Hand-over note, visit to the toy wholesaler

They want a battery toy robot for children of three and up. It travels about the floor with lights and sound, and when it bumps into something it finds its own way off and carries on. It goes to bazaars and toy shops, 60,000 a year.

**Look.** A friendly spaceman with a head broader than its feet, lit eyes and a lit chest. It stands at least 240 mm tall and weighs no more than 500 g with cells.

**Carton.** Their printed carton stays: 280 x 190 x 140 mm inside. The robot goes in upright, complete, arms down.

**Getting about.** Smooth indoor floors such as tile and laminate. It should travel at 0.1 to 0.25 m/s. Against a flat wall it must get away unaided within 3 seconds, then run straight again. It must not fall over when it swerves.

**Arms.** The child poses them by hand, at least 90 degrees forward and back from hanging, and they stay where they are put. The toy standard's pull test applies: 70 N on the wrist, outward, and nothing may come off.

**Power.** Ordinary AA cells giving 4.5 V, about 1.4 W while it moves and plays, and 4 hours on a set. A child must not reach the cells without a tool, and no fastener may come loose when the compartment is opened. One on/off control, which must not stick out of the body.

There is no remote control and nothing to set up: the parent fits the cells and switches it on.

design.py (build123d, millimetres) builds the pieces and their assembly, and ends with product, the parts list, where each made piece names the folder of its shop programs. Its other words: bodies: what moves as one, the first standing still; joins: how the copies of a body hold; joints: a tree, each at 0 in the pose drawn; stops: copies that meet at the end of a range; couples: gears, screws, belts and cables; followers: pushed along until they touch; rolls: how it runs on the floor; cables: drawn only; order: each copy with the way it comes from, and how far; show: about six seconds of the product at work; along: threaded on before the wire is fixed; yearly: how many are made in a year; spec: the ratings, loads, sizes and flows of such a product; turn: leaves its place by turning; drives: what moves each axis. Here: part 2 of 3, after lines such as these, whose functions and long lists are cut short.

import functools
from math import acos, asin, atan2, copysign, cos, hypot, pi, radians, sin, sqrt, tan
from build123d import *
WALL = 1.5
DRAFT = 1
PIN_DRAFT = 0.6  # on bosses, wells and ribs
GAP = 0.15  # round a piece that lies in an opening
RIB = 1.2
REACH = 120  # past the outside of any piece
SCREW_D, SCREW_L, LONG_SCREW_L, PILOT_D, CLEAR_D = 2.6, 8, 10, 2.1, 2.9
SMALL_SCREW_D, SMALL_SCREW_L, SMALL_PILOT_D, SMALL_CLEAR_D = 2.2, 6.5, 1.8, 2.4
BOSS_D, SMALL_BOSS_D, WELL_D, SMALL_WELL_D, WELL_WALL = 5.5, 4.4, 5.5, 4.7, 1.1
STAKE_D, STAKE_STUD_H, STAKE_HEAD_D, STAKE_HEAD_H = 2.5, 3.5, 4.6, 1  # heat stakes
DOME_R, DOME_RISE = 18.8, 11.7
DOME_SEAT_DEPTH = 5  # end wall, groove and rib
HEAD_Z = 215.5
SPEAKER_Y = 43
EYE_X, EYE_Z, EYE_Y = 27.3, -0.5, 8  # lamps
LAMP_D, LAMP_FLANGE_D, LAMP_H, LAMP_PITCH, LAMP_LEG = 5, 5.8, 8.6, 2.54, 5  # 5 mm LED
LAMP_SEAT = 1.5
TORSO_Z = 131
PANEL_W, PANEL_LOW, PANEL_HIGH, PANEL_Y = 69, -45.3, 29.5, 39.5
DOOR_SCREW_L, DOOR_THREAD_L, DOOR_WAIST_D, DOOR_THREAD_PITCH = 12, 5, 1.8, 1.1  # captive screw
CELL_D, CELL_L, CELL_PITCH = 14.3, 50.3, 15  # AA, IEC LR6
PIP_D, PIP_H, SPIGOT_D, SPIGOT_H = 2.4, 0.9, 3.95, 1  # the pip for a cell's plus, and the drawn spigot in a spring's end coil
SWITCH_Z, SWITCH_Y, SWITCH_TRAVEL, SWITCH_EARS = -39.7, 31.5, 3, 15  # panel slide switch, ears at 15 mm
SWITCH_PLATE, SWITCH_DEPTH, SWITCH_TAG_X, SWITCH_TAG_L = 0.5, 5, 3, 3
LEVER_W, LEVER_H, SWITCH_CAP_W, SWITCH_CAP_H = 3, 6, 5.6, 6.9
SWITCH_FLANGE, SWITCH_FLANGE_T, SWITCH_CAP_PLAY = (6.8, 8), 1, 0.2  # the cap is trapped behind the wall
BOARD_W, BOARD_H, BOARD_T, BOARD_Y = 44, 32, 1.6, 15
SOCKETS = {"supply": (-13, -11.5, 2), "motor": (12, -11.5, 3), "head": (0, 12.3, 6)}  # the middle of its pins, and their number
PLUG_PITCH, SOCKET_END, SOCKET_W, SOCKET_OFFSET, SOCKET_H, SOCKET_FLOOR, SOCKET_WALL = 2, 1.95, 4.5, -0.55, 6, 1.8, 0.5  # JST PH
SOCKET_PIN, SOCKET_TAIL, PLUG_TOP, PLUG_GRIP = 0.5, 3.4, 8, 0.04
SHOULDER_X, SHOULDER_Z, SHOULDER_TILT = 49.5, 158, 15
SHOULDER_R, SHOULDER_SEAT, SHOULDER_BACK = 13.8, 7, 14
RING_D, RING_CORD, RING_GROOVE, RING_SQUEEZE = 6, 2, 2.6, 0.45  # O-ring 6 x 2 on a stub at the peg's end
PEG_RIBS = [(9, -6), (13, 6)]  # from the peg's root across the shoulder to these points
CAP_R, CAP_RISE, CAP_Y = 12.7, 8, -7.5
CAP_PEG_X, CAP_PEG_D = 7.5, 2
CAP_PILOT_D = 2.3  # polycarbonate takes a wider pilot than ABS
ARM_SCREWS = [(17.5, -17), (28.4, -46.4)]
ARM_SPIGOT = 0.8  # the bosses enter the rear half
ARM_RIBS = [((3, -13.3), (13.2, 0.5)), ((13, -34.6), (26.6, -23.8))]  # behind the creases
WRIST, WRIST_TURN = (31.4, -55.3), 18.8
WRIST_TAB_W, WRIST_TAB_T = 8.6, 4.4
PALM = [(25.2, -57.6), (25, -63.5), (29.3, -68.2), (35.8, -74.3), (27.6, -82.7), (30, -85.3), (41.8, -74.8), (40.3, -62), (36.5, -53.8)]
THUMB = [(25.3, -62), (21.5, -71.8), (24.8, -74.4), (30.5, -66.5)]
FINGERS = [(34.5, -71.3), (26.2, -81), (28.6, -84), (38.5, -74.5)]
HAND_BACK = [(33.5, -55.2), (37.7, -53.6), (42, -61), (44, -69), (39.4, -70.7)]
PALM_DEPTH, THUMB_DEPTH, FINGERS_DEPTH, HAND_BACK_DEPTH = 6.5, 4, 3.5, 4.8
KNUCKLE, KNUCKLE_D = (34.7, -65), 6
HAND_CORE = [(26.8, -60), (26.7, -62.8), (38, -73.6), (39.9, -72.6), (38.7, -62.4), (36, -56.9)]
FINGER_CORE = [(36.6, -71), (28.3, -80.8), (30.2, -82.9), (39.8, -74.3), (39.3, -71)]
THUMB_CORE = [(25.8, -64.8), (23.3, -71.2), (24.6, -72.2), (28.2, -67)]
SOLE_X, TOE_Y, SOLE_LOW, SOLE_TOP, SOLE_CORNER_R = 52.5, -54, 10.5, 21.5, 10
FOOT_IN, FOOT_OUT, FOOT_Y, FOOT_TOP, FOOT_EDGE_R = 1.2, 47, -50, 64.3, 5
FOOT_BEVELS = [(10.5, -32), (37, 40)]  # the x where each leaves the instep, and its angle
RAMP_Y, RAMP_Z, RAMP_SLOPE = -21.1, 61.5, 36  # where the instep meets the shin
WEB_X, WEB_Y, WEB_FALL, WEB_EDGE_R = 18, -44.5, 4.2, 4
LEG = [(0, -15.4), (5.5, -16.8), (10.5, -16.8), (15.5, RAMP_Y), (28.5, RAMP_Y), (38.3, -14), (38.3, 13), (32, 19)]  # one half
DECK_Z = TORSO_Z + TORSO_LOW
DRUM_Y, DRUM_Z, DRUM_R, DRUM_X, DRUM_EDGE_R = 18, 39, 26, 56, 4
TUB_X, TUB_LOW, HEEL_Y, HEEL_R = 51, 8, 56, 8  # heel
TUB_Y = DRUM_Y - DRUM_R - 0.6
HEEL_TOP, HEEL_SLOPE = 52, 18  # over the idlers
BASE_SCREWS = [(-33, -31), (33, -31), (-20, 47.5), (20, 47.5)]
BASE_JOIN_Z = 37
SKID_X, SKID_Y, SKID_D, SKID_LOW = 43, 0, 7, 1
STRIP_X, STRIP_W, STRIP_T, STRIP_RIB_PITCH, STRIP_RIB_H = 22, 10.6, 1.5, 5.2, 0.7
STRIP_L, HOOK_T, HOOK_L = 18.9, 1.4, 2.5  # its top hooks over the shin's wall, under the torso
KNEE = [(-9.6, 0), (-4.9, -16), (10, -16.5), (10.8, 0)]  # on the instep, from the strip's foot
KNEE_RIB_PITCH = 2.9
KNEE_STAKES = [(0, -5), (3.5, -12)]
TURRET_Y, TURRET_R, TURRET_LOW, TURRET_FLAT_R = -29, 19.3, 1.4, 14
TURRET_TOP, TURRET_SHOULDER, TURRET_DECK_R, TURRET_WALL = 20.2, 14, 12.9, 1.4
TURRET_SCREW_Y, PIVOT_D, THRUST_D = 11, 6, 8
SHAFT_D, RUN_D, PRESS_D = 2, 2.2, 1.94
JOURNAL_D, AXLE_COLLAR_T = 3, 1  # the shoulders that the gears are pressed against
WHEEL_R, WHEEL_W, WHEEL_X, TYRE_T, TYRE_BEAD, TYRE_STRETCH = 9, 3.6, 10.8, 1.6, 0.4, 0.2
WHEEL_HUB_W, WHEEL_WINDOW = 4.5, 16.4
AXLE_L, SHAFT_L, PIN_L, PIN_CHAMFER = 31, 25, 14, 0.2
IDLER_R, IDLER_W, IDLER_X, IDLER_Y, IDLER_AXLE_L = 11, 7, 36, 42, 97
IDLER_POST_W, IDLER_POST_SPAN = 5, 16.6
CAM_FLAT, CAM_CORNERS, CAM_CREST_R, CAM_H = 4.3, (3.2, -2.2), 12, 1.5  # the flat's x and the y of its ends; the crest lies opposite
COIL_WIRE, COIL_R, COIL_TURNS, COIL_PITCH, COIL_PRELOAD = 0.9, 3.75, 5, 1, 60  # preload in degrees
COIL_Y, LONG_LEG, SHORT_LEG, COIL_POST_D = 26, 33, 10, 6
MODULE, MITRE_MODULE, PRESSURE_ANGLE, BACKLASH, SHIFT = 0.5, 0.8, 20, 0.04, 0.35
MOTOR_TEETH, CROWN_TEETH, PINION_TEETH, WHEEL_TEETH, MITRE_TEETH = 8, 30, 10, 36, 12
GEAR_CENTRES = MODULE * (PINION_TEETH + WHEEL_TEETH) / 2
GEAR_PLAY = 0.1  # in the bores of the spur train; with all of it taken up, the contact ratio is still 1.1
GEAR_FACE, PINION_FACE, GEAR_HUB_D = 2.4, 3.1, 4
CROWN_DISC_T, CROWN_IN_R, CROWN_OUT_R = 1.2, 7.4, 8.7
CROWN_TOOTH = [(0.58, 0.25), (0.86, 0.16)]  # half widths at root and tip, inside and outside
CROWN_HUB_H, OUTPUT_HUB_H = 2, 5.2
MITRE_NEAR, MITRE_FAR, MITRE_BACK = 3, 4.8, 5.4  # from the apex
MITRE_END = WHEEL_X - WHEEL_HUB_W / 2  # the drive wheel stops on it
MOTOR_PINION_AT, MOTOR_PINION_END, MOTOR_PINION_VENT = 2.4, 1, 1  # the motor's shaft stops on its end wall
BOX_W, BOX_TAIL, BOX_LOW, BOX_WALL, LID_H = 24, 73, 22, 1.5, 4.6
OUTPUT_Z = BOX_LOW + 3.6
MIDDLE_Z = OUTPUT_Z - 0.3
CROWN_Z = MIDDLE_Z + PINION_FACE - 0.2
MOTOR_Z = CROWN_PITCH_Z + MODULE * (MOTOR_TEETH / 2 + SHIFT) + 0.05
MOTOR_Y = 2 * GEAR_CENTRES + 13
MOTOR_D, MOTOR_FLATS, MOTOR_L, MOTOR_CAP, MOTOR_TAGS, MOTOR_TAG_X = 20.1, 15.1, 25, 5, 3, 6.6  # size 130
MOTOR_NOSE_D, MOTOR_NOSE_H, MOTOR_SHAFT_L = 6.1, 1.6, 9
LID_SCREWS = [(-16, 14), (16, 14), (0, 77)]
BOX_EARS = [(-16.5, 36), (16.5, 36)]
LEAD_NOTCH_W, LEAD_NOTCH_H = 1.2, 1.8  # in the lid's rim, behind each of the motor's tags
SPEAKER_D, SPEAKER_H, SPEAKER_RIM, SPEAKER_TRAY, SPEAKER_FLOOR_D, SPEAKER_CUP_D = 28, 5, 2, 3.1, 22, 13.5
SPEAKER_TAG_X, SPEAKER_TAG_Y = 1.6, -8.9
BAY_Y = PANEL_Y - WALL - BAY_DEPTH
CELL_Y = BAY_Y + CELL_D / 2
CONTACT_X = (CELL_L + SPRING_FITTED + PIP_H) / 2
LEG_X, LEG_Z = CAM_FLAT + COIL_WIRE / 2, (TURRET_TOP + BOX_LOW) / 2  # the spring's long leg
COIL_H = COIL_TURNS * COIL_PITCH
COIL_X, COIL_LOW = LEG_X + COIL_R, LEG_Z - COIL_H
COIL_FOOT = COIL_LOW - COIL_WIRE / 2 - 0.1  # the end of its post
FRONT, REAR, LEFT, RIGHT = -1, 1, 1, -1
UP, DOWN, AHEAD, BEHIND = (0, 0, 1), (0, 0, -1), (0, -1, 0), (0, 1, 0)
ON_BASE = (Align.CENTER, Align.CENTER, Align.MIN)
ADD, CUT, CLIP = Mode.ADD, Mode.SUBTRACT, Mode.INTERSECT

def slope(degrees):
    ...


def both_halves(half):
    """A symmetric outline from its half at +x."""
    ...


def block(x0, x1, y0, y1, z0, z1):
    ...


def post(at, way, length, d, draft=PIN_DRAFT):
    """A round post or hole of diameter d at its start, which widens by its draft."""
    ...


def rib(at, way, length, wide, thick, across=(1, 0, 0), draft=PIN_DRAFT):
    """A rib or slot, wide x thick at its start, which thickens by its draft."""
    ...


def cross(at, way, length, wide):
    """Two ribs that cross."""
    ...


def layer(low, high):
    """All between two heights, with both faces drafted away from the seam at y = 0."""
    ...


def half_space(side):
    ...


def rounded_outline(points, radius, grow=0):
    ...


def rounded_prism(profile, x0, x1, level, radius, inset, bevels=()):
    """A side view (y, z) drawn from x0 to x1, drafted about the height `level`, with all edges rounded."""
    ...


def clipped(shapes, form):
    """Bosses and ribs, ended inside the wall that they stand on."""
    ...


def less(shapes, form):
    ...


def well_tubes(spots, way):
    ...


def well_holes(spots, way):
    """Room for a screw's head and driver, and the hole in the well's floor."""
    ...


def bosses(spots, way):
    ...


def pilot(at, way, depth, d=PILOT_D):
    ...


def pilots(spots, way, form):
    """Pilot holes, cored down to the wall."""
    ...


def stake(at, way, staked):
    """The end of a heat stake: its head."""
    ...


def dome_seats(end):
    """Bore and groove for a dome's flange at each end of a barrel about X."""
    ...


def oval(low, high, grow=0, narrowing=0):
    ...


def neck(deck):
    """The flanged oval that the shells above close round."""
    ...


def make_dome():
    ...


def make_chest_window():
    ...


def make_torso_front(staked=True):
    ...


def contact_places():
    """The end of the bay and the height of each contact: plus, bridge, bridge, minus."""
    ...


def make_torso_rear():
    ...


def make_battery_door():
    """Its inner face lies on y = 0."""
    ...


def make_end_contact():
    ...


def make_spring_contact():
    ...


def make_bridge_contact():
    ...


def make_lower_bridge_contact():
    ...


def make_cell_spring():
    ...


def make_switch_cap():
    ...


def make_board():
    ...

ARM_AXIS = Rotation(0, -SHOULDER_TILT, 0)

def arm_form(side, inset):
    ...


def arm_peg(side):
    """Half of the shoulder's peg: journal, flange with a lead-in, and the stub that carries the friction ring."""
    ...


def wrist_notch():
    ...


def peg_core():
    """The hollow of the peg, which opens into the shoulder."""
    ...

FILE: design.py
def arm_joins():
    return [(x, ARM_SPIGOT, z) for x, z in ARM_SCREWS]


def handed(part, hand):
    with BuildPart() as piece:
        add(part)
        if hand == RIGHT:
            mirror(about=Plane.YZ, mode=Mode.REPLACE)
    return piece.part


@functools.cache
def arm_half(side):
    with BuildPart() as arm:
        add(arm_form(side, 0))
        add(arm_form(side, WALL), mode=CUT)
        creases = [(Vector(x0, 0, z0), Vector(x1, 0, z1)) for (x0, z0), (x1, z1) in ARM_RIBS]
        add(clipped([rib((a + b) / 2, (0, side, 0), 10, (b - a).length, WALL, b - a) for a, b in creases], arm_form(side, WALL / 2)))
        roots = [ARM_AXIS * rib(((x - SHOULDER_SEAT) / 2, 0, z), (0, side, 0), SHOULDER_BACK, x + SHOULDER_SEAT, RIB) for x, z in PEG_RIBS]
        add(clipped(roots, arm_form(side, WALL / 2)))
        add(arm_peg(side))
        add([peg_core(), wrist_notch()], mode=CUT)
        if side == FRONT:
            add(less(bosses(arm_joins(), AHEAD), less(half_space(FRONT), arm_form(FRONT, WALL / 2))))
            x, z = ARM_SCREWS[1]  # a cross of ribs backs the hand's tab
            add(clipped(cross((x, -WRIST_TAB_T - GAP, z), AHEAD, 10, WRIST_TAB_W + 1), arm_form(FRONT, WALL / 2)))
            add(pilots(arm_joins(), AHEAD, arm_form(FRONT, 0)), mode=CUT)
            add(post((0, 0, 0), AHEAD, 10, BOSS_D + 0.4, 0), mode=CUT)  # for the cap's boss
            add(ARM_AXIS * post((CAP_PEG_X, 0, 0), AHEAD, 10, CAP_PEG_D + 0.2, 0), mode=CUT)
        else:
            spots = [(0, 0, 0), *arm_joins()]
            add(clipped(well_tubes([(x, 0, z) for x, _, z in spots], BEHIND), arm_form(REAR, WALL / 2)))
            add(well_holes(spots, BEHIND) + [post(at, AHEAD, ARM_SPIGOT, BOSS_D + 0.2, 0) for at in arm_joins()], mode=CUT)
    return arm.part


def make_left_arm_front():
    return handed(arm_half(FRONT), LEFT)


def make_left_arm_rear():
    return handed(arm_half(REAR), LEFT)


def make_right_arm_front():
    return handed(arm_half(FRONT), RIGHT)


def make_right_arm_rear():
    return handed(arm_half(REAR), RIGHT)


def cap_form(inset):
    r, rise = CAP_R - inset, CAP_RISE - inset
    with BuildPart() as form:
        with BuildSketch(Plane.XZ):
            with BuildLine():
                SagittaArc((0, rise), (r, 0), 0.19 * r)
                Polyline((0, rise), (0, 0), (r, 0))
            make_face()
        revolve(axis=Axis.Z)
        add(post((-SHOULDER_SEAT - 59.1, 0, -1), UP, 12, 120 + 2 * inset, 4), mode=CUT)  # hollow flank toward the torso
    return form.part


def make_shoulder_cap():
    """Its rim lies on z = 0; X is the shoulder's axis."""
    with BuildPart() as cap:
        add(cap_form(0))
        add(cap_form(RIB), mode=CUT)
        inside = [rib((0, 0, 0), UP, CAP_RISE, 1, 2 * CAP_R), rib((CAP_R / 2, 0, 0), UP, CAP_RISE, CAP_R, 1)]
        add(clipped(inside + [post((CAP_PEG_X, 0, 0), UP, CAP_RISE, CAP_PEG_D)], cap_form(RIB / 2)))
        add(post((0, 0, CAP_Y), UP, CAP_RISE - CAP_Y - RIB / 2, 2 * SCREW_D))
        add(post((CAP_PEG_X, 0, 0), DOWN, 2.5, CAP_PEG_D, 0))
        add(pilot((0, 0, CAP_Y), UP, CAP_RISE - CAP_Y - RIB - 0.5, CAP_PILOT_D), mode=CUT)
    return cap.part


@functools.cache
def claw():
    with BuildPart() as hand:
        for corners, depth in ((PALM, PALM_DEPTH), (THUMB, THUMB_DEPTH), (FINGERS, FINGERS_DEPTH), (HAND_BACK, HAND_BACK_DEPTH)):
            add(finger_block(corners, depth))
        x, z = ARM_SCREWS[1]
        with BuildSketch(Plane.XZ):  # tab over the forearm's boss
            with Locations(Location((x, z), WRIST_TURN)):
                Circle(WRIST_TAB_W / 2)
                Rectangle(WRIST_TAB_W, hypot(x - WRIST[0], z - WRIST[1]) + 1.2, align=(Align.CENTER, Align.MAX))
                Circle(BOSS_D / 2 + GAP, mode=CUT)
        extrude(amount=WRIST_TAB_T, taper=PIN_DRAFT)
        for corners, depth in ((HAND_CORE, PALM_DEPTH - 2), (FINGER_CORE, FINGERS_DEPTH - RIB), (THUMB_CORE, THUMB_DEPTH - WALL)):  # cored from behind
            with BuildSketch(Plane.XZ.offset(depth)):
                add(rounded_outline(corners, 0.6, -0.2))
            extrude(amount=-2 * PALM_DEPTH, taper=-DRAFT, mode=CUT)
        add(post((KNUCKLE[0], 0.6 - PALM_DEPTH, KNUCKLE[1]), AHEAD, 1, KNUCKLE_D - 0.6, 25), mode=CUT)
    return hand.part


def finger_block(corners, depth):
    with BuildPart() as finger:
        with BuildSketch(Plane.XZ):
            add(rounded_outline(corners, 1.1))
        extrude(amount=depth, both=True, taper=2)
        fillet(finger.faces().filter_by(Plane.XZ).edges(), 0.6)
    return finger.part


def make_left_hand():
    return handed(claw(), LEFT)


def make_right_hand():
    return handed(claw(), RIGHT)


# ---------------------------------------------------------------- base

def instep(front, fall):
    """Side view of a foot, or of the lower web between the feet."""
    ramp_y = lambda z: RAMP_Y + (z + fall - RAMP_Z) / slope(RAMP_SLOPE)
    toe_z, top = RAMP_Z - fall + (front - RAMP_Y) * slope(RAMP_SLOPE), FOOT_TOP - fall
    return [(front - SOLE_TOP * slope(DRAFT), 0), (DRUM_Y + 5, 0), (DRUM_Y + 4, top), (ramp_y(top), top), (front + (toe_z - SOLE_TOP) * slope(DRAFT), toe_z + 0.3)]


def drum(inset):
    """The barrel across the ankles, which carries the domes."""
    end, r = DRUM_X - (DOME_SEAT_DEPTH if inset >= WALL else inset), DRUM_R - inset
    with BuildPart() as barrel:
        with BuildSketch(Plane.XZ.offset(-DRUM_Y)) as profile:
            with Locations((0, DRUM_Z)):
                Polygon(*both_halves([(end, 0), (end, -DOME_R), (end - 0.7, -r)]), align=None)
            fillet(profile.vertices().group_by(Axis.Y)[0], max(DRUM_EDGE_R - 2 * inset, 1))
        revolve(axis=Axis((0, DRUM_Y, DRUM_Z), (1, 0, 0)))
    return barrel.part


def ankle_seats():
    return Pos(0, DRUM_Y, DRUM_Z) * dome_seats(DRUM_X)


def sole_outline(inset):
    with BuildSketch() as outline:
        with Locations((0, TOE_Y / 2 + 5)):
            RectangleRounded(2 * (SOLE_X - inset), 10 - TOE_Y - 2 * inset, SOLE_CORNER_R - inset)
    return outline.sketch


def sole(inset):
    with BuildPart() as plinth:
        with BuildSketch(Plane.XY.offset(SOLE_LOW - 1)):
            add(sole_outline(inset))
        extrude(amount=SOLE_TOP - SOLE_LOW + 1 - inset, taper=DRAFT)
        fillet(plinth.edges().group_by(Axis.Z)[-1], 2.2 - inset)
    return plinth.part


def legs(inset):
    with BuildPart() as column:
        for z in (RAMP_Z - 8, DECK_Z + 1):
            with BuildSketch(Plane.XY.offset(z)) as outline:
                Polygon(*both_halves(LEG), align=None)
                offset(amount=(RAMP_Z - z) * slope(DRAFT) - inset, kind=Kind.INTERSECTION)
                fillet(outline.vertices(), 3)
        loft(ruled=True)
        add(layer(0, DECK_Z - inset), mode=CLIP)
    return column.part


@functools.cache
def housing_form(inset):
    heel_y = lambda z: HEEL_Y - (z - DRUM_Z) * slope(DRAFT)
    heel = [(DRUM_Y, 20), (heel_y(20), 20), (heel_y(HEEL_TOP), HEEL_TOP), (DRUM_Y, HEEL_TOP + (HEEL_Y - DRUM_Y) * slope(HEEL_SLOPE) - 2)]
    bevels = [Plane(Location((x, RAMP_Y, RAMP_Z), (RAMP_SLOPE, angle, 0))) for x, angle in FOOT_BEVELS]
    foot = rounded_prism(instep(FOOT_Y, 0), FOOT_IN, FOOT_OUT, SOLE_TOP, FOOT_EDGE_R, inset, bevels)
    with BuildPart() as form:
        add(sole(inset))
        add(rounded_prism(instep(WEB_Y, WEB_FALL), -WEB_X, WEB_X, SOLE_TOP, WEB_EDGE_R, inset))
        add([foot, foot.mirror(Plane.YZ)])
        add(drum(inset))
        add(rounded_prism(heel, -TUB_X, TUB_X, DRUM_Z, HEEL_R, inset))
        add(legs(inset))
    return form.part


def below_seam():
    """What lies under the leg housing's stepped rim."""
    ahead = TUB_Y - 0.05
    with BuildPart() as room:
        with BuildSketch(Plane.YZ):
            Polygon((-REACH, -20), (REACH, -20), (REACH, DRUM_Z), (ahead, DRUM_Z), (ahead - (DRUM_Z - SOLE_LOW) * slope(PIN_DRAFT), SOLE_LOW), (-REACH, SOLE_LOW), align=None)
        extrude(amount=REACH, both=True)
    return room.part


def knee_frame(hand):
    """Origin at the foot of the shin, Y up the instep, Z square to it."""
    return Location((hand * STRIP_X, RAMP_Y, RAMP_Z), (RAMP_SLOPE, 0, 0))


def base_joins():
    return [(x, y, BASE_JOIN_Z) for x, y in BASE_SCREWS]


def make_leg_housing():
    slot = STAKE_D * cos(radians(RAMP_SLOPE)) + WALL * sin(radians(RAMP_SLOPE)) + 0.2
    with BuildPart() as housing:
        add(housing_form(0))
        add(housing_form(WALL), mode=CUT)
        add([below_seam(), ankle_seats()], mode=CUT)
        add(neck(DECK_Z))
        add(oval(DECK_Z - 3, DECK_Z + 5, 0.1 - WALL, 0.15), mode=CUT)
        add(clipped(bosses(base_joins(), UP), housing_form(WALL / 2)))
        add(pilots(base_joins(), UP, housing_form(0)), mode=CUT)
        for hand in (LEFT, RIGHT):
            # The weight stands on the gearbox's lid over the turret, and on the axle at both sides of each idler.
            props = [rib((hand * (BOX_W / 2 - BOX_WALL), TURRET_Y, MOTOR_Z + LID_H), UP, 25, RIB, 10)]
            for x in (IDLER_X - IDLER_POST_SPAN / 2, IDLER_X + IDLER_POST_SPAN / 2):
                props += cross((hand * x, IDLER_Y, IDLER_R + SHAFT_D / 2), UP, HEEL_TOP, IDLER_POST_W)
            add(clipped(props, housing_form(WALL / 2) + below_seam()))
            with Locations(*[(knee_frame(hand) * Pos(hand * x, y, -WALL / 2)).position for x, y in KNEE_STAKES]):
                Box(STAKE_D + 0.2, slot, 6, mode=CUT)
            # The shin's wall is notched, and the deck opened behind it, for the strip's hook.
            notch = RAMP_Z + STRIP_L - HOOK_T - 0.1
            add(rib((hand * STRIP_X, RAMP_Y + 1.5, notch), UP, WALL, STRIP_W - 0.2, 5, draft=DRAFT), mode=CUT)
            add(rib((hand * STRIP_X, RAMP_Y + WALL + 2, notch - WALL), UP, 2 * WALL, STRIP_W - 0.2, 3.2, draft=DRAFT), mode=CUT)
    return housing.part


def shin_point(along, out=0):
    """A point of the shin's face in the knee's frame (y, z), or `out` ahead of it."""
    turn = radians(90 - RAMP_SLOPE - DRAFT)
    return along * cos(turn) - out * sin(turn), along * sin(turn) + out * cos(turn)


def strip_back():
    """Side view of a strip's back: up the shin, over its wall, and down the hook, which points the way the studs do."""
    y, z = shin_point(STRIP_L - HOOK_T, -WALL - 0.1)
    return [(0, 0), shin_point(STRIP_L - HOOK_T), (y, z), (y + 0.15, z - HOOK_L), (y + HOOK_T + 0.15, z - HOOK_L)]


@functools.cache
def leg_strip(staked):
    length = STRIP_L
    front = [shin_point(0, STRIP_T)]
    for k in range(4):
        at = 1.9 + k * STRIP_RIB_PITCH
        front += [shin_point(at - 1.3, STRIP_T), shin_point(at, STRIP_T + STRIP_RIB_H), shin_point(at + 0.4, STRIP_T + STRIP_RIB_H), shin_point(at + 0.8, STRIP_T)]
    with BuildPart() as strip:
        with BuildSketch(Plane.YZ):
            Polygon(*strip_back(), shin_point(length, -WALL - 0.7), shin_point(length, STRIP_T), *front[::-1], (-STRIP_T, 0), align=None)
        extrude(amount=STRIP_W / 2, both=True)
        add(rib((0, length, length), DOWN, length, STRIP_W - 2 * length * slope(DRAFT), 3 * length, draft=DRAFT), mode=CLIP)
        with BuildSketch():
            add(rounded_outline(KNEE, 0.6))
        extrude(amount=STRIP_T, taper=5)
        (x0, y0), (x1, y1), (x2, _), (x3, _) = KNEE
        for k in range(1, 6):
            y = -k * KNEE_RIB_PITCH
            inner, outer = x0 + (x1 - x0) * y / y1, x3 + (x2 - x3) * y / y1
            add(rib(((inner + outer) / 2, y, STRIP_T + 0.4), DOWN, 0.5, outer - inner - 2, 0.6, draft=35))
        for x, y in KNEE_STAKES:
            add([post((x, y, 0), DOWN, WALL, STAKE_D, 0), stake((x, y, -WALL), DOWN, staked)])
    return strip.part


def make_left_leg_strip(staked=True):
    return handed(leg_strip(staked), LEFT)


def make_right_leg_strip(staked=True):
    return handed(leg_strip(staked), RIGHT)


def skids(inset):
    with BuildPart() as feet:
        add([post((hand * SKID_X, SKID_Y, SKID_LOW + inset), UP, TUB_LOW + 2, SKID_D - 2 * inset, 8) for hand in (LEFT, RIGHT)])
        fillet(feet.edges().group_by(Axis.Z)[0], 2.2 - inset)
    return feet.part


@functools.cache
def pan_form(inset):
    with BuildPart() as form:
        with BuildSketch(Plane.XY.offset(DRUM_Z + 2)):
            grow = 2 * slope(DRAFT) - inset
            RectangleRounded(2 * (TUB_X + grow), 2 * (HEEL_Y + grow), HEEL_R + grow)
        extrude(amount=TUB_LOW + inset - DRUM_Z - 2, taper=DRAFT)
        fillet(form.edges().group_by(Axis.Z)[0], 2.2 - inset)
        split(bisect_by=Plane((0, TUB_Y + inset, DRUM_Z), z_dir=(0, 1, slope(PIN_DRAFT))))
        add(drum(inset))
        add(skids(inset))
    return form.part


def pan_doorway():
    """The tub's front is open to the feet."""
    return rib((0, TUB_Y, SOLE_LOW + WALL), UP, 40, 2 * (FOOT_OUT - 3), 6)


def gearbox_ears():
    return [(x, TURRET_Y + y, MOTOR_Z - WALL) for x, y in BOX_EARS]


def make_floor_pan():
    floor = TUB_LOW + WALL / 2
    with BuildPart() as pan:
        add(pan_form(0))
        add(pan_form(WALL), mode=CUT)
        add([block(-REACH, REACH, -REACH, REACH, DRUM_Z, REACH), ankle_seats(), pan_doorway()], mode=CUT)
        with BuildSketch(Plane.XY.offset(SOLE_LOW)):  # plate under the feet
            add(sole_outline(WALL + 0.25))
            with Locations((0, TUB_Y - 2)):
                Rectangle(REACH, REACH, align=(Align.CENTER, Align.MIN), mode=CUT)
                Rectangle(2 * (FOOT_OUT - 3.5), 3.2, align=(Align.CENTER, Align.MIN))
            with Locations((0, TURRET_Y)):
                Circle(TURRET_R + 0.7, mode=CUT)
        extrude(amount=WALL)
        for x, y, z in base_joins():
            add(post((x, y, z), DOWN, z - (floor if y > TUB_Y else SOLE_LOW + WALL / 2), WELL_D + 2 * WELL_WALL))
        add(well_holes(base_joins(), DOWN), mode=CUT)
        for at in gearbox_ears():
            add(post(at, DOWN, at[2] - floor, BOSS_D))
            add([pilot(at, DOWN, SCREW_L), post(Vector(at) - Vector(0, 0, SCREW_L + WALL), DOWN, REACH / 2, CLEAR_D)], mode=CUT)
        add(rib((COIL_X, TURRET_Y + COIL_Y, COIL_FOOT - GAP), DOWN, COIL_FOOT - GAP - floor, 2 * (COIL_R + COIL_WIRE), RIB))  # keeps the return spring on its post
        # idlers: windows, and forks that guide the axle; its ends stop at the walls
        for hand in (LEFT, RIGHT):
            with Locations((hand * IDLER_X, IDLER_Y, TUB_LOW)):
                Box(IDLER_W + 0.6, 2 * IDLER_R + 0.8, 2 * WALL + 1, mode=CUT)
            for x in (IDLER_X - IDLER_W / 2 - 1.2, IDLER_X + IDLER_W / 2 + 1.2):
                add(rib((hand * x, IDLER_Y, IDLER_R + 3), DOWN, IDLER_R + 3 - floor, RIB + 0.2, 7))
        with BuildSketch(Plane.YZ):
            with Locations((IDLER_Y, IDLER_R - 0.15)):
                Circle(RUN_D / 2)
                Polygon((-RUN_D / 2, 0), (RUN_D / 2, 0), (RUN_D / 2 + 0.3, 4), (-RUN_D / 2 - 0.3, 4), align=None)
        extrude(amount=IDLER_X + IDLER_W, both=True, mode=CUT)
    return pan.part


def make_idler_wheel():
    """Axis Z, with its web on z = 0."""
    with BuildPart() as wheel:
        with BuildSketch(Plane.XZ) as profile:
            Polygon((RUN_D / 2, 0), (IDLER_R - 0.07, 0), (IDLER_R, IDLER_W), (IDLER_R - 1.4, IDLER_W), (IDLER_R - 1.55, WALL),
                    (RUN_D / 2 + 1.45, WALL), (RUN_D / 2 + 1.3, IDLER_W), (RUN_D / 2, IDLER_W), align=None)
            fillet(profile.vertices().sort_by_distance((IDLER_R, 0, 0))[0], 1)
        revolve(axis=Axis.Z)
    return wheel.part


# ---------------------------------------------------------------- gears

def toothed(count, flank):
    """A gear's outline with a tooth on +x. flank: radius and half angle at its root, base, middle and tip."""
    at = lambda r, turn: (r * cos(turn), r * sin(turn))
    with BuildSketch() as outline:
        with BuildLine():
            for k in range(count):
                turn = 2 * pi * k / count
                rising, falling = ([at(r, turn + way * half) for r, half in flank] for way in (-1, 1))
                for root, *face in (rising, falling):
                    Line(root, face[0])
                    ThreePointArc(*face)
                Line(rising[-1], falling[-1])
                Line(falling[0], at(flank[0][0], turn + 2 * pi / count - flank[0][1]))
        make_face()
    return outline.sketch


def spur_outline(count, shift, addendum=1):
    angle, pitch_r = radians(PRESSURE_ANGLE), MODULE * count / 2
    base, root, tip = pitch_r * cos(angle), pitch_r - MODULE * (1.25 - shift), pitch_r + MODULE * (addendum + shift)
    involute = lambda a: tan(a) - a
    half = lambda r: (MODULE * (pi / 2 + 2 * shift * tan(angle)) - BACKLASH) / (2 * pitch_r) + involute(angle) - involute(acos(min(base / r, 1)))
    start = max(base, root + 0.15)
    return toothed(count, [(r, half(r)) for r in (root, start, (start + tip) / 2, tip)])


def mitre_outline(far):
    """The section of a mitre gear's teeth at a distance from its apex."""
    cone, pitch_r = pi / 4, MITRE_MODULE * MITRE_TEETH / 2
    base, step = asin(sin(cone) * cos(radians(PRESSURE_ANGLE))), MITRE_MODULE * sin(cone) / pitch_r
    involute = lambda g: acos(min(cos(g) / cos(base), 1)) / sin(base) - acos(min(tan(base) / tan(g), 1))
    half = lambda g: pi / (2 * MITRE_TEETH) - BACKLASH / pitch_r + involute(cone) - involute(g)
    root, tip = cone - 1.25 * step, cone + 0.9 * step
    return toothed(MITRE_TEETH, [(far * tan(g), half(g)) for g in (root, base, (base + tip) / 2, tip)])


def bore(d, low, high):
    """A shaft's hole, with a lead-in at both ends."""
    with BuildPart() as hole:
        with BuildSketch(Plane.XZ):
            Polygon((0, low), (d / 2 + 0.15, low), (d / 2, low + 0.3), (d / 2, high - 0.3), (d / 2 + 0.15, high), (0, high), align=None)
        revolve(axis=Axis.Z)
    return hole.part


def make_motor_pinion():
    deep = MOTOR_SHAFT_L - MOTOR_PINION_AT
    with BuildPart() as pinion:
        Cylinder(MODULE * (MOTOR_TEETH / 2 + 1 + SHIFT) + 0.05, 1, align=ON_BASE)
        with BuildSketch():
            add(spur_outline(MOTOR_TEETH, SHIFT, 0.9))
        extrude(amount=deep + MOTOR_PINION_END)
        add([post((0, 0, 0), UP, deep, PRESS_D, 0), post((0, 0, 0), UP, deep + MOTOR_PINION_END, MOTOR_PINION_VENT, 0)], mode=CUT)
        add(post((0, 0, 0.3), DOWN, 0.3, PRESS_D, 30), mode=CUT)
    return pinion.part


def make_crown_gear():
    disc = PINION_FACE + CROWN_DISC_T
    with BuildPart() as tooth:
        for r, (root, tip) in zip((CROWN_IN_R, CROWN_OUT_R), CROWN_TOOTH):
            with BuildSketch(Plane.YZ.offset(r)):
                Polygon(*both_halves([(root, disc), (tip, disc + 2.15 * MODULE)]), align=None)
        loft(ruled=True)
    with BuildPart() as gear:
        with BuildSketch():
            add(spur_outline(PINION_TEETH, SHIFT))
        extrude(amount=PINION_FACE)
        add(post((0, 0, PINION_FACE), UP, CROWN_DISC_T, 2 * CROWN_OUT_R + 0.4, 0))
        add(post((0, 0, disc), UP, CROWN_HUB_H, GEAR_HUB_D, 0))
        with PolarLocations(0, CROWN_TEETH, 180 / CROWN_TEETH):
            add(tooth.part)
        add(bore(SHAFT_D + GEAR_PLAY, 0, disc + CROWN_HUB_H), mode=CUT)
    return gear.part


def make_middle_gear():
    with BuildPart() as gear:
        with BuildSketch():
            add(spur_outline(PINION_TEETH, SHIFT))
        extrude(amount=PINION_FACE)
        with BuildSketch(Plane.XY.offset(PINION_FACE)):
            add(spur_outline(WHEEL_TEETH, -SHIFT), rotation=180 / WHEEL_TEETH)
        extrude(amount=GEAR_FACE)
        add(bore(SHAFT_D + GEAR_PLAY, 0, PINION_FACE + GEAR_FACE), mode=CUT)
    return gear.part


def make_output_gear():
    with BuildPart() as gear:
        with BuildSketch():
            add(spur_outline(WHEEL_TEETH, -SHIFT), rotation=180 / WHEEL_TEETH)
        extrude(amount=GEAR_FACE)
        Cylinder(GEAR_HUB_D / 2, OUTPUT_HUB_H, align=ON_BASE)
        add(bore(PRESS_D, 0, OUTPUT_HUB_H), mode=CUT)
    return gear.part


def make_mitre_gear():
    """The apex is the origin."""
    with BuildPart() as gear:
        for far in (MITRE_NEAR, MITRE_FAR):
            with BuildSketch(Plane.XY.offset(far)):
                add(mitre_outline(far))
        loft(ruled=True)
        with BuildSketch(Plane.XY.offset(MITRE_FAR)):
            add(mitre_outline(MITRE_FAR))
        extrude(amount=MITRE_BACK - MITRE_FAR)
        add(post((0, 0, MITRE_END), DOWN, MITRE_END - MITRE_BACK, GEAR_HUB_D + 1, DRAFT))
        add(bore(PRESS_D, MITRE_NEAR, MITRE_END), mode=CUT)
    return gear.part


SHAFT_FOOT = WHEEL_R + MITRE_NEAR
SHAFT_JOURNAL = (MITRE_END - MITRE_NEAR, OUTPUT_Z - SHAFT_FOOT)  # between the mitre gear and the output gear; it sets their end float
AXLE_COLLAR = (AXLE_L / 2 + MITRE_NEAR - AXLE_COLLAR_T, AXLE_L / 2 + MITRE_NEAR)  # it sets the mitre gears' mesh


def pin_profile(length, collar=None):
    """Radius and height round a chamfered pin, which may be thicker between two heights."""
    r, c = SHAFT_D / 2, PIN_CHAMFER
    shoulders = [(r, collar[0]), (JOURNAL_D / 2, collar[0]), (JOURNAL_D / 2, collar[1]), (r, collar[1])] if collar else []
    return [(0, 0), (r - c, 0), (r, c), *shoulders, (r, length - c), (r - c, length), (0, length)]


def steel_pin(length, collar=None):
    with BuildPart() as pin:
        with BuildSketch(Plane.XZ):
            Polygon(*pin_profile(length, collar), align=None)
        revolve(axis=Axis.Z)
    return pin.part

def make_gear_pin():
    return steel_pin(PIN_L)


def make_upright_shaft():
    return steel_pin(SHAFT_L, SHAFT_JOURNAL)


def make_drive_axle():
    return steel_pin(AXLE_L, AXLE_COLLAR)


def make_idler_axle():
    return steel_pin(IDLER_AXLE_L)


# ---------------------------------------------------------------- gearbox

def gearbox_outline(inset, start=None):
    """Round at the upright shaft; with `start`, only the part over the motor."""
    with BuildSketch() as outline:
        with Locations((0, start + inset if start else 0)):
            Rectangle(BOX_W - 2 * inset, BOX_TAIL - inset - (start + inset if start else 0), align=(Align.CENTER, Align.MIN))
        fillet(outline.vertices().group_by(Axis.Y)[-1], 3 - inset)
        if not start:
            Circle(BOX_W / 2 - inset)
    return outline.sketch


def case_form(inset):
    with BuildPart() as form:
        with BuildSketch(Plane.XY.offset(MOTOR_Z)):
            add(gearbox_outline(inset))
        extrude(amount=BOX_LOW + inset - MOTOR_Z, taper=PIN_DRAFT)
    return form.part


def lid_form(inset):
    with BuildPart() as form:
        with BuildSketch(Plane.XY.offset(MOTOR_Z)):
            add(gearbox_outline(inset))
        extrude(amount=MOTOR_FLATS / 2 + 0.6 + BOX_WALL - inset, taper=PIN_DRAFT)
        step = MOTOR_Y - 0.1 - BOX_WALL + inset
        with BuildSketch(Plane.YZ):
            Polygon((-20, MOTOR_Z + LID_H - inset), (step - 0.1, MOTOR_Z + LID_H - inset), (step, MOTOR_Z + 12), (-20, MOTOR_Z + 12), align=None)
        extrude(amount=BOX_W, both=True, mode=CUT)
    return form.part


def motor_cradle(way, form):
    """Ribs of either half that hold the motor by its nose, its flats and its end cap."""
    at = lambda y, below: (0, MOTOR_Y + y, MOTOR_Z + way[2] * below)
    with BuildPart() as ribs:
        add(rib(at(-0.85, 0), way, 14, BOX_W, RIB))
        add([rib(at(y, 4.5), way, 10, BOX_W, RIB) for y in (4, 16)])
        add(rib(at(MOTOR_L + 0.85, MOTOR_NOSE_D / 2 + 0.4), way, 11, BOX_W, RIB))
        add(form, mode=CLIP)
        with BuildSketch(Plane.XZ.offset(-MOTOR_Y)):
            with Locations((0, MOTOR_Z)):
                add(motor_section(-0.03))
        extrude(amount=-MOTOR_L, mode=CUT)
        add(post(at(0, 0), AHEAD, 3, MOTOR_NOSE_D + 0.1, 0), mode=CUT)
    return ribs.part


def lugs(spots, low, high):
    """Flat ears on the gearbox's rim."""
    with BuildPart() as ears:
        with BuildSketch(Plane.XY.offset(low)):
            for x, y in spots:
                root = (0, y) if x else (0, BOX_TAIL - 5)
                SlotCenterPoint(((x + root[0]) / 2, (y + root[1]) / 2), (x, y), BOSS_D + 0.6)
            add(gearbox_outline(BOX_WALL / 2), mode=CUT)
        extrude(amount=high - low)
    return ears.part


GEAR_PINS = [(GEAR_CENTRES, MIDDLE_Z), (2 * GEAR_CENTRES, CROWN_Z)]  # y, and the z that the gear stands on
PIN_LOW = BOX_LOW + 1


def make_gearbox_case():
    floor = BOX_LOW + BOX_WALL / 2
    with BuildPart() as case:
        add(case_form(0))
        add(case_form(BOX_WALL), mode=CUT)
        add(motor_cradle(DOWN, case_form(BOX_WALL / 2)))
        add(post((0, 0, OUTPUT_Z - 0.15), DOWN, OUTPUT_Z - floor, PIVOT_D + 3))
        add(bore(PIVOT_D + 0.2, BOX_LOW, OUTPUT_Z - 0.15), mode=CUT)
        for y, z in GEAR_PINS:
            add(post((0, y, z - 0.05), DOWN, z - floor, GEAR_HUB_D + 0.4))
            add(post((0, y, PIN_LOW), UP, PIN_L, PRESS_D, 0), mode=CUT)
        add(lugs(LID_SCREWS + BOX_EARS, MOTOR_Z - WALL, MOTOR_Z))
        for x, y in LID_SCREWS:
            add(post((x, y, MOTOR_Z), DOWN, SCREW_L - 0.5, BOSS_D, -PIN_DRAFT))
            add(pilot((x, y, MOTOR_Z), DOWN, SCREW_L), mode=CUT)
        add([post((x, y, MOTOR_Z), DOWN, WALL, CLEAR_D, 0) for x, y in BOX_EARS], mode=CUT)
        # return spring: a hollow post, a rib for its short leg, and a peg that holds the long one until the turret is in
        add(post((COIL_X, COIL_Y, COIL_FOOT), UP, floor - COIL_FOOT, COIL_POST_D))
        add(post((COIL_X, COIL_Y, COIL_FOOT), UP, BOX_LOW - COIL_FOOT, COIL_POST_D - 2 * RIB, -PIN_DRAFT), mode=CUT)
        add(rib((LEG_X - COIL_WIRE / 2 - 2.5, COIL_Y + SHORT_LEG - 2, COIL_FOOT - COIL_WIRE), UP, floor - COIL_FOOT + COIL_WIRE, 5, BOX_WALL))
        add(post((LEG_X - COIL_WIRE / 2 - 1.2, TURRET_DECK_R + 2, TURRET_TOP), UP, floor - TURRET_TOP, 2))
    return case.part


def lead_notches():
    return [rib((hand * MOTOR_TAG_X, BOX_TAIL - BOX_WALL / 2, MOTOR_Z + LEAD_NOTCH_H), DOWN, LEAD_NOTCH_H, LEAD_NOTCH_W, 2 * BOX_WALL, draft=3) for hand in (LEFT, RIGHT)]


def make_gearbox_lid():
    roof = MOTOR_Z + LID_H - BOX_WALL / 2
    hubs = [(0, OUTPUT_Z + OUTPUT_HUB_H), (GEAR_CENTRES, MIDDLE_Z + PINION_FACE + GEAR_FACE), (2 * GEAR_CENTRES, CROWN_Z + PINION_FACE + CROWN_DISC_T + CROWN_HUB_H)]
    with BuildPart() as lid:
        add(lid_form(0))
        add(lid_form(BOX_WALL), mode=CUT)
        add(motor_cradle(UP, lid_form(BOX_WALL / 2)))
        for y, z in hubs:
            add(post((0, y, z + 0.2), UP, roof - z - 0.2, GEAR_HUB_D + 0.6))
            add(post((0, y, z), UP, PIN_LOW + PIN_L + 0.6 - z, SHAFT_D + GEAR_PLAY, 0), mode=CUT)
        add(lugs(LID_SCREWS, MOTOR_Z, MOTOR_Z + WALL))
        add([post((x, y, MOTOR_Z), UP, WALL, CLEAR_D, 0) for x, y in LID_SCREWS], mode=CUT)
        add(lead_notches(), mode=CUT)
    return lid.part


# ---------------------------------------------------------------- turret

def turret_form(inset):
    r, top = TURRET_R - inset, TURRET_TOP - inset
    with BuildPart() as form:
        with BuildSketch(Plane.XZ):
            Polygon((0, WHEEL_R), (r, WHEEL_R), (r - 0.1, TURRET_SHOULDER - 0.4 * inset), (TURRET_DECK_R - 0.4 * inset, top), (0, top), align=None)
        revolve(axis=Axis.Z)
    return form.part


def bowl_form(inset):
    r, flat, low = TURRET_R - inset, TURRET_FLAT_R - 0.4 * inset, TURRET_LOW + inset
    with BuildPart() as form:
        with BuildSketch(Plane.XZ):
            with BuildLine():
                SagittaArc((r, WHEEL_R), (flat, low), 1.1)
                Polyline((r, WHEEL_R), (0, WHEEL_R), (0, low), (flat, low))
            make_face()
        revolve(axis=Axis.Z)
    return form.part


def axle_bearings(way, form):
    """Half bearings outside both wheels and inside the free one."""
    beside = WHEEL_HUB_W / 2 + GAP + RIB / 2
    with BuildPart() as posts:
        add([rib((x, 0, WHEEL_R), way, 12, RIB, 6) for x in (-WHEEL_X - beside, beside - WHEEL_X, WHEEL_X + beside)])
        add(form, mode=CLIP)
        add(post((-AXLE_L / 2, 0, WHEEL_R), (1, 0, 0), AXLE_L, RUN_D, 0), mode=CUT)
    return posts.part


def turret_joins():
    return [(0, y, WHEEL_R) for y in (-TURRET_SCREW_Y, TURRET_SCREW_Y)]


def heart_outline():
    """A flat at +x, and a spiral from each of its ends to the crest."""
    with BuildSketch() as outline:
        with BuildLine():
            Line(*[(CAM_FLAT, y) for y in CAM_CORNERS])
            for y in CAM_CORNERS:
                r, start = hypot(CAM_FLAT, y), atan2(y, CAM_FLAT)
                spiral = [(r + (CAM_CREST_R - r) * k / 12, start + (copysign(pi, y) - start) * k / 12) for k in range(13)]
                Spline(*[(radius * cos(turn), radius * sin(turn)) for radius, turn in spiral])
        make_face()
    return outline.sketch


def make_return_spring():
    with BuildPart() as spring:
        with BuildSketch(Plane.XZ):
            with Locations((COIL_R, COIL_H / 2)):
                RectangleRounded(COIL_WIRE, COIL_H + COIL_WIRE, COIL_WIRE / 3)
        revolve(axis=Axis.Z)
        add(post((-COIL_R, 0, 0), BEHIND, SHORT_LEG, COIL_WIRE - 0.02, 0))
        add(post((-COIL_R, 0, COIL_H), AHEAD, LONG_LEG, COIL_WIRE - 0.02, 0))
    return spring.part


def make_turret_body():
    low, high = WHEEL_R + MITRE_END + GAP, OUTPUT_Z - 0.3
    with BuildPart() as body:
        add(turret_form(0))
        add(turret_form(TURRET_WALL), mode=CUT)
        add(axle_bearings(UP, turret_form(TURRET_WALL / 2)))
        add(clipped([post(at, UP, 12, SMALL_BOSS_D) for at in turret_joins()], turret_form(TURRET_WALL / 2)))
        add([pilot(at, UP, 9, SMALL_PILOT_D) for at in turret_joins()], mode=CUT)
        with BuildSketch(Plane.XY.offset(TURRET_TOP)):
            add(heart_outline())
        extrude(amount=CAM_H)
        add(post((0, 0, TURRET_TOP), UP, BOX_LOW - TURRET_TOP, THRUST_D, 0))  # collar that bears the weight
        add([post((0, 0, TURRET_TOP), way, length, PIVOT_D, 0) for way, length in ((UP, high - TURRET_TOP), (DOWN, TURRET_TOP - low))])
        chamfer(body.faces().sort_by(Axis.Z)[-1].edges(), 0.3)
        add(bore(JOURNAL_D + GEAR_PLAY, low, high), mode=CUT)
    return body.part


def make_turret_cover():
    with BuildPart() as cover:
        add(bowl_form(0))
        add(bowl_form(TURRET_WALL), mode=CUT)
        with Locations(*[(hand * WHEEL_X, 0, 0) for hand in (LEFT, RIGHT)]):
            Box(WHEEL_HUB_W, WHEEL_WINDOW, 2 * WHEEL_R, mode=CUT)
        add(axle_bearings(DOWN, bowl_form(TURRET_WALL / 2)))
        add(clipped([post(at, DOWN, WHEEL_R, SMALL_WELL_D + 2 * RIB) for at in turret_joins()], bowl_form(TURRET_WALL / 2)))
        add([post((x, y, z - WALL), DOWN, WHEEL_R, SMALL_WELL_D) for x, y, z in turret_joins()], mode=CUT)
        add([post(at, DOWN, 2 * WALL, SMALL_CLEAR_D, 0) for at in turret_joins()], mode=CUT)
    return cover.part


def wheel(bore_d):
    """Dished on both sides, with a bead that holds the tyre and a hub that takes the thrust."""
    rim, half, end = WHEEL_R - TYRE_T, WHEEL_W / 2, WHEEL_HUB_W / 2
    with BuildPart() as hub:
        with BuildSketch(Plane.XZ):
            Polygon((0, 0), (rim + TYRE_BEAD, 0), (rim + TYRE_BEAD, 0.4), (rim, 0.7), (rim, half), (rim - 1.2, half), (rim - 1.4, 0.7),
                    (2.6, 0.7), (2.4, end), (0, end), align=None)
            mirror(about=Plane.XZ)
        revolve(axis=Axis.Z)
        add(bore(bore_d, -end, end), mode=CUT)
    return hub.part


def make_drive_wheel():
    return wheel(PRESS_D)


def make_free_wheel():
    return wheel(RUN_D)


def make_tyre():
    rim, half = WHEEL_R - TYRE_T - TYRE_STRETCH, WHEEL_W / 2 - 0.1
    with BuildPart() as tyre:
        with BuildSketch(Plane.XZ) as profile:
            Polygon((WHEEL_R, 0), (WHEEL_R, half), (rim, half), (rim, 0.7), (rim + TYRE_BEAD, 0.4), (rim + TYRE_BEAD, 0), align=None)
            fillet(profile.vertices().sort_by_distance((WHEEL_R, half, 0))[0], 0.6)
            mirror(about=Plane.XZ)
        revolve(axis=Axis.Z)
    return tyre.part


# ---------------------------------------------------------------- bought parts

def motor_section(inset):
    with BuildSketch() as section:
        Circle(MOTOR_D / 2 - inset)
        Rectangle(MOTOR_D + 1, MOTOR_FLATS - 2 * inset, mode=CLIP)
    return section.sketch


def make_motor():
    with BuildPart() as motor:
        with BuildSketch():
            add(motor_section(0))
        extrude(amount=MOTOR_CAP - MOTOR_L)
        fillet(motor.faces().sort_by(Axis.Z)[-1].edges(), 0.9)
        with BuildSketch(Plane.XY.offset(MOTOR_CAP - MOTOR_L)):
            add(motor_section(0.5))
        extrude(amount=-MOTOR_CAP)
        add([post((0, 0, 0), UP, MOTOR_NOSE_H, MOTOR_NOSE_D, 0), post((0, 0, -MOTOR_L), DOWN, MOTOR_TAGS / 2, MOTOR_NOSE_D, 0)])
        add([rib((hand * MOTOR_TAG_X, 0, -MOTOR_L), DOWN, MOTOR_TAGS, 0.4, 2, draft=0) for hand in (LEFT, RIGHT)])
        Cylinder(SHAFT_D / 2 + 0.02, 2 * MOTOR_NOSE_H + 2, mode=CUT)
    return motor.part


def make_motor_shaft():
    with BuildPart() as shaft:
        add(post((0, 0, MOTOR_SHAFT_L), DOWN, MOTOR_SHAFT_L + MOTOR_NOSE_H + 0.9, SHAFT_D, 0))
        chamfer(shaft.edges().group_by(Axis.Z)[-1], PIN_CHAMFER)
    return shaft.part


def make_capacitor():
    """A 5 mm disc whose leads are bent out to the motor's tags; z = 0 is the motor's end."""
    with BuildPart() as capacitor:
        with Locations(Location((0, 0, -6.5), (90, 0, 0))):
            Cylinder(2.5, 2.4)
        fillet(capacitor.edges().filter_by(GeomType.CIRCLE), 1)
        for hand in (LEFT, RIGHT):
            tag = hand * (MOTOR_TAG_X - 0.45)
            with BuildLine(Plane.XZ) as lead:
                FilletPolyline((hand * 1.5, -6.5), (tag, -6.5), (tag, -1), radius=1.5)
            with BuildSketch(Plane.YZ.offset(hand * 1.5)):
                with Locations((0, -6.5)):
                    Circle(0.25)
            sweep(path=lead.line)
    return capacitor.part


def make_speaker():
    rim = SPEAKER_D / 2
    with BuildPart() as speaker:
        with BuildSketch(Plane.XZ):
            Polygon((0, -0.8), (4.5, -1.8), (rim - SPEAKER_RIM, -0.6), (rim - SPEAKER_RIM, 0), (rim, 0), (rim, -1.1), (rim - 2.3, -1.1), (SPEAKER_FLOOR_D / 2, -SPEAKER_TRAY),
                    (SPEAKER_CUP_D / 2, -SPEAKER_TRAY), (SPEAKER_CUP_D / 2, -SPEAKER_H), (0, -SPEAKER_H), align=None)
        revolve(axis=Axis.Z)
        add([post((hand * SPEAKER_TAG_X, SPEAKER_TAG_Y, -SPEAKER_TRAY), DOWN, 0.8, 2.2, 0) for hand in (LEFT, RIGHT)])
    return speaker.part


def make_lamp():
    with BuildPart() as lamp:
        Cylinder(LAMP_D / 2, LAMP_H, align=ON_BASE)
        fillet(lamp.edges().group_by(Axis.Z)[-1], LAMP_D / 2 - 0.1)
        Cylinder(LAMP_FLANGE_D / 2, 1, align=ON_BASE)
        with GridLocations(LAMP_PITCH, 0, 2, 1):
            Box(0.5, 0.5, LAMP_LEG, align=(Align.CENTER, Align.CENTER, Align.MAX))
    return lamp.part


def make_switch():
    """The face of its mounting plate lies on z = 0."""
    with BuildPart() as switch:
        with BuildSketch():
            RectangleRounded(SWITCH_EARS + 4.5, 5.7, 1.5)
            with GridLocations(SWITCH_EARS, 0, 2, 1):
                Circle(SMALL_CLEAR_D / 2, mode=CUT)
        extrude(amount=-SWITCH_PLATE)
        add(rib((0, 0, 0), DOWN, SWITCH_DEPTH, 10.4, 5.7, draft=0))
        add([rib((x, 0, -SWITCH_DEPTH), DOWN, SWITCH_TAG_L, 0.4, 1.6, draft=0) for x in (-SWITCH_TAG_X, 0, SWITCH_TAG_X)])
        add(rib((0, 0, 0), DOWN, 2.05, LEVER_W + SWITCH_TRAVEL, LEVER_W + 0.1, draft=0), mode=CUT)
    return switch.part


def make_switch_lever():
    with BuildPart() as lever:
        add(rib((0, 0, -2), UP, LEVER_H + 2, LEVER_W, LEVER_W, draft=0))
    return lever.part


def make_cell():
    with BuildPart() as cell:
        Cylinder(CELL_D / 2, CELL_L - 1.2, align=ON_BASE)
        fillet(cell.edges().filter_by(GeomType.CIRCLE), 0.5)
        Cylinder(2.55, CELL_L, align=ON_BASE)
    return cell.part


def o_ring(d, cord):
    with BuildPart() as ring:
        Torus((d + cord) / 2, cord / 2)
    return ring.part


def make_friction_ring():
    return o_ring(RING_D, RING_CORD)


def plug_body(count, low, high, play):
    """What enters a socket, with the key that lies in its slot."""
    wide = (count - 1) * PLUG_PITCH + 2 * (SOCKET_END - SOCKET_WALL) - play
    with BuildPart() as body:
        add(rib((0, SOCKET_OFFSET, low), UP, high - low, wide, SOCKET_W - 2 * SOCKET_WALL - play, draft=0))
        add(rib((0, SOCKET_OFFSET + SOCKET_W / 4, low), UP, high - low, (count - 1) * PLUG_PITCH - 1 - play, SOCKET_W / 2, draft=0))
    return body.part


def socket(name):
    """JST PH header, top entry; it stands on z = 0."""
    count = SOCKETS[name][2]
    with BuildPart() as header:
        add(rib((0, SOCKET_OFFSET, 0), UP, SOCKET_H, (count - 1) * PLUG_PITCH + 2 * SOCKET_END, SOCKET_W, draft=0))
        add(plug_body(count, SOCKET_FLOOR, SOCKET_H, 0), mode=CUT)
        with BuildSketch(Plane.XY.offset(-SOCKET_TAIL)):
            with GridLocations(PLUG_PITCH, 0, count, 1):
                Rectangle(SOCKET_PIN, SOCKET_PIN)
        extrude(amount=SOCKET_TAIL + SOCKET_H - 0.7)
    return header.part


def plug(name):
    """JST PH housing with its crimped contacts, as it sits in the header."""
    count = SOCKETS[name][2]
    with BuildPart() as housing:
        add(plug_body(count, SOCKET_FLOOR, SOCKET_H + 0.2, -PLUG_GRIP))
        add(rib((0, SOCKET_OFFSET, SOCKET_H + 0.2), UP, PLUG_TOP - SOCKET_H - 0.2, (count - 1) * PLUG_PITCH + 2 * SOCKET_END - 0.1, SOCKET_W, draft=0))
        with BuildSketch():
            with GridLocations(PLUG_PITCH, 0, count, 1):
                Rectangle(SOCKET_PIN, SOCKET_PIN)
        extrude(amount=SOCKET_H, mode=CUT)
    return housing.part


def make_supply_socket():
    return socket("supply")


def make_motor_socket():
    return socket("motor")


def make_head_socket():
    return socket("head")


def make_supply_plug():
    return plug("supply")


def make_motor_plug():
    return plug("motor")


def make_head_plug():
    return plug("head")


def tapping_screw(d, length):
    """Pan head with a cross recess; the face that bears lies on z = 0."""
    head, high = 1.9 * d, 0.83 * d
    with BuildPart() as screw:
        with BuildSketch(Plane.XZ) as profile:
            Polygon((0, -length), (0.1 * d, -length), (d / 2, 0.8 * d - length), (d / 2, 0), (head / 2, 0), (head / 2, high), (0, high), align=None)
            fillet(profile.vertices().sort_by_distance((head / 2, high, 0))[0], 0.35 * d)
        revolve(axis=Axis.Z)
        add([rib((0, 0, high / 2), UP, high, 0.6 * d, 0.2 * d, across, 5) for across in ((1, 0, 0), (0, 1, 0))], mode=CUT)
    return screw.part


def make_screw():
    return tapping_screw(SCREW_D, SCREW_L)


def make_long_screw():
    return tapping_screw(SCREW_D, LONG_SCREW_L)


def make_door_screw():
    """Waisted under the head, with a blunt end."""
    waist = DOOR_SCREW_L - DOOR_THREAD_L
    with BuildPart() as screw:
        add(tapping_screw(SCREW_D, DOOR_SCREW_L + 1.6))
        add([post((0, 0, 0), DOWN, waist, BOSS_D, 0), post((0, 0, -DOOR_SCREW_L), DOWN, 2, BOSS_D, 0)], mode=CUT)
        add(post((0, 0, 0), DOWN, waist, DOOR_WAIST_D, 0))
    return screw.part


def make_small_screw():
    return tapping_screw(SMALL_SCREW_D, SMALL_SCREW_L)


# ---------------------------------------------------------------- places

HEAD, TORSO, GEARBOX = Pos(0, 0, HEAD_Z), Pos(0, 0, TORSO_Z), Pos(0, TURRET_Y, 0)
AXLE, COIL = GEARBOX * Pos(0, 0, WHEEL_R), GEARBOX * Pos(COIL_X, COIL_Y, COIL_LOW)
MOTOR = GEARBOX * Location((0, MOTOR_Y, MOTOR_Z), (90, 0, 0))
BOARD = TORSO * Location((0, BOARD_Y, 0), (90, 0, 0))
SWITCH = TORSO * Location((0, SWITCH_Y, SWITCH_Z), (-90, 0, 0))
SPEAKER = HEAD * Location((0, SPEAKER_Y, 0), (-90, 0, 180))
HANDS = (LEFT, RIGHT)
CELLS = [(LEFT, CELL_PITCH), (RIGHT, 0), (LEFT, -CELL_PITCH)]  # the way its plus points, and its height


def facing(at, way, across=None):
    return Plane(at, x_dir=across, z_dir=way).location


def seated(spots, way, through=WALL):
    """Screws whose heads point `way`, on a floor that begins at each spot."""
    return [facing(Vector(at) + Vector(way) * through, way) for at in spots]


def shoulder(hand):
    return Pos(hand * SHOULDER_X, 0, SHOULDER_Z)


def shoulder_axis(hand):
    return hand * cos(radians(SHOULDER_TILT)), 0, sin(radians(SHOULDER_TILT))


def arm_screws(hand):
    return [shoulder(hand) * place for place in seated([(0, 0, 0)] + [(hand * x, y, z) for x, y, z in arm_joins()], BEHIND)]


def contact_place(hand, z):
    return TORSO * facing((hand * CONTACT_X, BAY_Y, z), (hand, 0, 0), (0, 0, -hand))


def socket_place(name):
    return BOARD * Pos(*SOCKETS[name][:2], BOARD_T)


def eye(hand):
    return HEAD * facing((hand * EYE_X, EYE_Y + LAMP_SEAT, EYE_Z), AHEAD, UP)


if __name__ == "__main__":
    dome, cap, ring, lamp = make_dome(), make_shoulder_cap(), make_friction_ring(), make_lamp()
    mitre, pin, tyre, idler = make_mitre_gear(), make_gear_pin(), make_tyre(), make_idler_wheel()
    cell, spring = make_cell(), make_cell_spring()
    screw, long_screw, small_screw = make_screw(), make_long_screw(), make_small_screw()
    crosswise, meshing = Rotation(0, 90, 0), Rotation(0, 0, -90)
    plus, upper_bridge, lower_bridge, minus = (contact_place(*place) for place in contact_places())
    assembly = Compound(children=[
        Location() * make_floor_pan(),  # Floor pan-1
        Location() * make_leg_housing(),  # Leg housing-1
        knee_frame(LEFT) * make_left_leg_strip(),  # Left leg strip-1
        knee_frame(RIGHT) * make_right_leg_strip(),  # Right leg strip-1
        *[facing((hand * DRUM_X, DRUM_Y, DRUM_Z), (hand, 0, 0)) * dome for hand in HANDS],  # Dome
        Location((-IDLER_AXLE_L / 2, IDLER_Y, IDLER_R)) * crosswise * make_idler_axle(),  # Idler axle-1
        *[facing((hand * (IDLER_X + IDLER_W / 2), IDLER_Y, IDLER_R), (-hand, 0, 0)) * idler for hand in HANDS],  # Idler wheel
        GEARBOX * make_gearbox_case(),  # Gearbox case-1
        GEARBOX * make_gearbox_lid(),  # Gearbox lid-1
        MOTOR * make_motor(),  # Motor-1
        MOTOR * make_motor_shaft(),  # Motor shaft-1
        MOTOR * Pos(0, 0, -MOTOR_L) * make_capacitor(),  # Motor capacitor-1
        MOTOR * Pos(0, 0, MOTOR_PINION_AT) * make_motor_pinion(),  # Motor pinion-1
        *[GEARBOX * Pos(0, y, PIN_LOW) * pin for y, _ in GEAR_PINS],  # Gear pin
        GEARBOX * Pos(0, 2 * GEAR_CENTRES, CROWN_Z) * meshing * make_crown_gear(),  # Crown gear-1
        GEARBOX * Pos(0, GEAR_CENTRES, MIDDLE_Z) * meshing * make_middle_gear(),  # Middle gear-1
        GEARBOX * Pos(0, 0, OUTPUT_Z) * meshing * make_output_gear(),  # Output gear-1
        GEARBOX * Pos(0, 0, SHAFT_FOOT) * make_upright_shaft(),  # Upright shaft-1
        AXLE * mitre,  # Mitre gear-1
        AXLE * crosswise * Rotation(0, 0, 180 / MITRE_TEETH) * mitre,  # Mitre gear-2
        GEARBOX * make_turret_body(),  # Turret body-1
        GEARBOX * make_turret_cover(),  # Turret cover-1
        COIL * make_return_spring(),  # Return spring-1
        AXLE * Pos(-AXLE_L / 2, 0, 0) * crosswise * make_drive_axle(),  # Drive axle-1
        AXLE * Pos(WHEEL_X, 0, 0) * crosswise * make_drive_wheel(),  # Drive wheel-1
        AXLE * Pos(-WHEEL_X, 0, 0) * crosswise * make_free_wheel(),  # Free wheel-1
        *[AXLE * Pos(hand * WHEEL_X, 0, 0) * crosswise * tyre for hand in HANDS],  # Tyre
        TORSO * make_torso_front(),  # Torso front-1
        TORSO * make_torso_rear(),  # Torso rear-1
        TORSO * make_chest_window(),  # Chest window-1
        TORSO * Pos(0, PANEL_Y - WALL, 0) * make_battery_door(),  # Battery door-1
        plus * make_end_contact(),  # End contact-1
        upper_bridge * make_bridge_contact(),  # Bridge contact-1
        lower_bridge * make_lower_bridge_contact(),  # Lower bridge contact-1
        minus * make_spring_contact(),  # Spring contact-1
        *[TORSO * facing((-way * CONTACT_X, CELL_Y, z), (way, 0, 0)) * spring for way, z in CELLS],  # Cell spring
        *[TORSO * facing((way * (CONTACT_X - PIP_H - CELL_L), CELL_Y, z), (way, 0, 0)) * cell for way, z in CELLS],  # Cell
        SWITCH * make_switch(),  # Switch-1
        SWITCH * Pos(-SWITCH_TRAVEL / 2, 0, 0) * make_switch_lever(),  # Switch lever-1
        SWITCH * Pos(-SWITCH_TRAVEL / 2, 0, SWITCH_CAP_PLAY) * make_switch_cap(),  # Switch cap-1
        BOARD * make_board(),  # Board-1
        BOARD * Pos(0, 0, BOARD_T) * lamp,  # Chest lamp-1
        socket_place("supply") * make_supply_socket(),  # Supply socket-1
        socket_place("motor") * make_motor_socket(),  # Motor socket-1
        socket_place("head") * make_head_socket(),  # Head socket-1
        socket_place("supply") * make_supply_plug(),  # Supply plug-1
        socket_place("motor") * make_motor_plug(),  # Motor plug-1
        socket_place("head") * make_head_plug(),  # Head plug-1
        shoulder(LEFT) * make_left_arm_front(),  # Left arm front-1
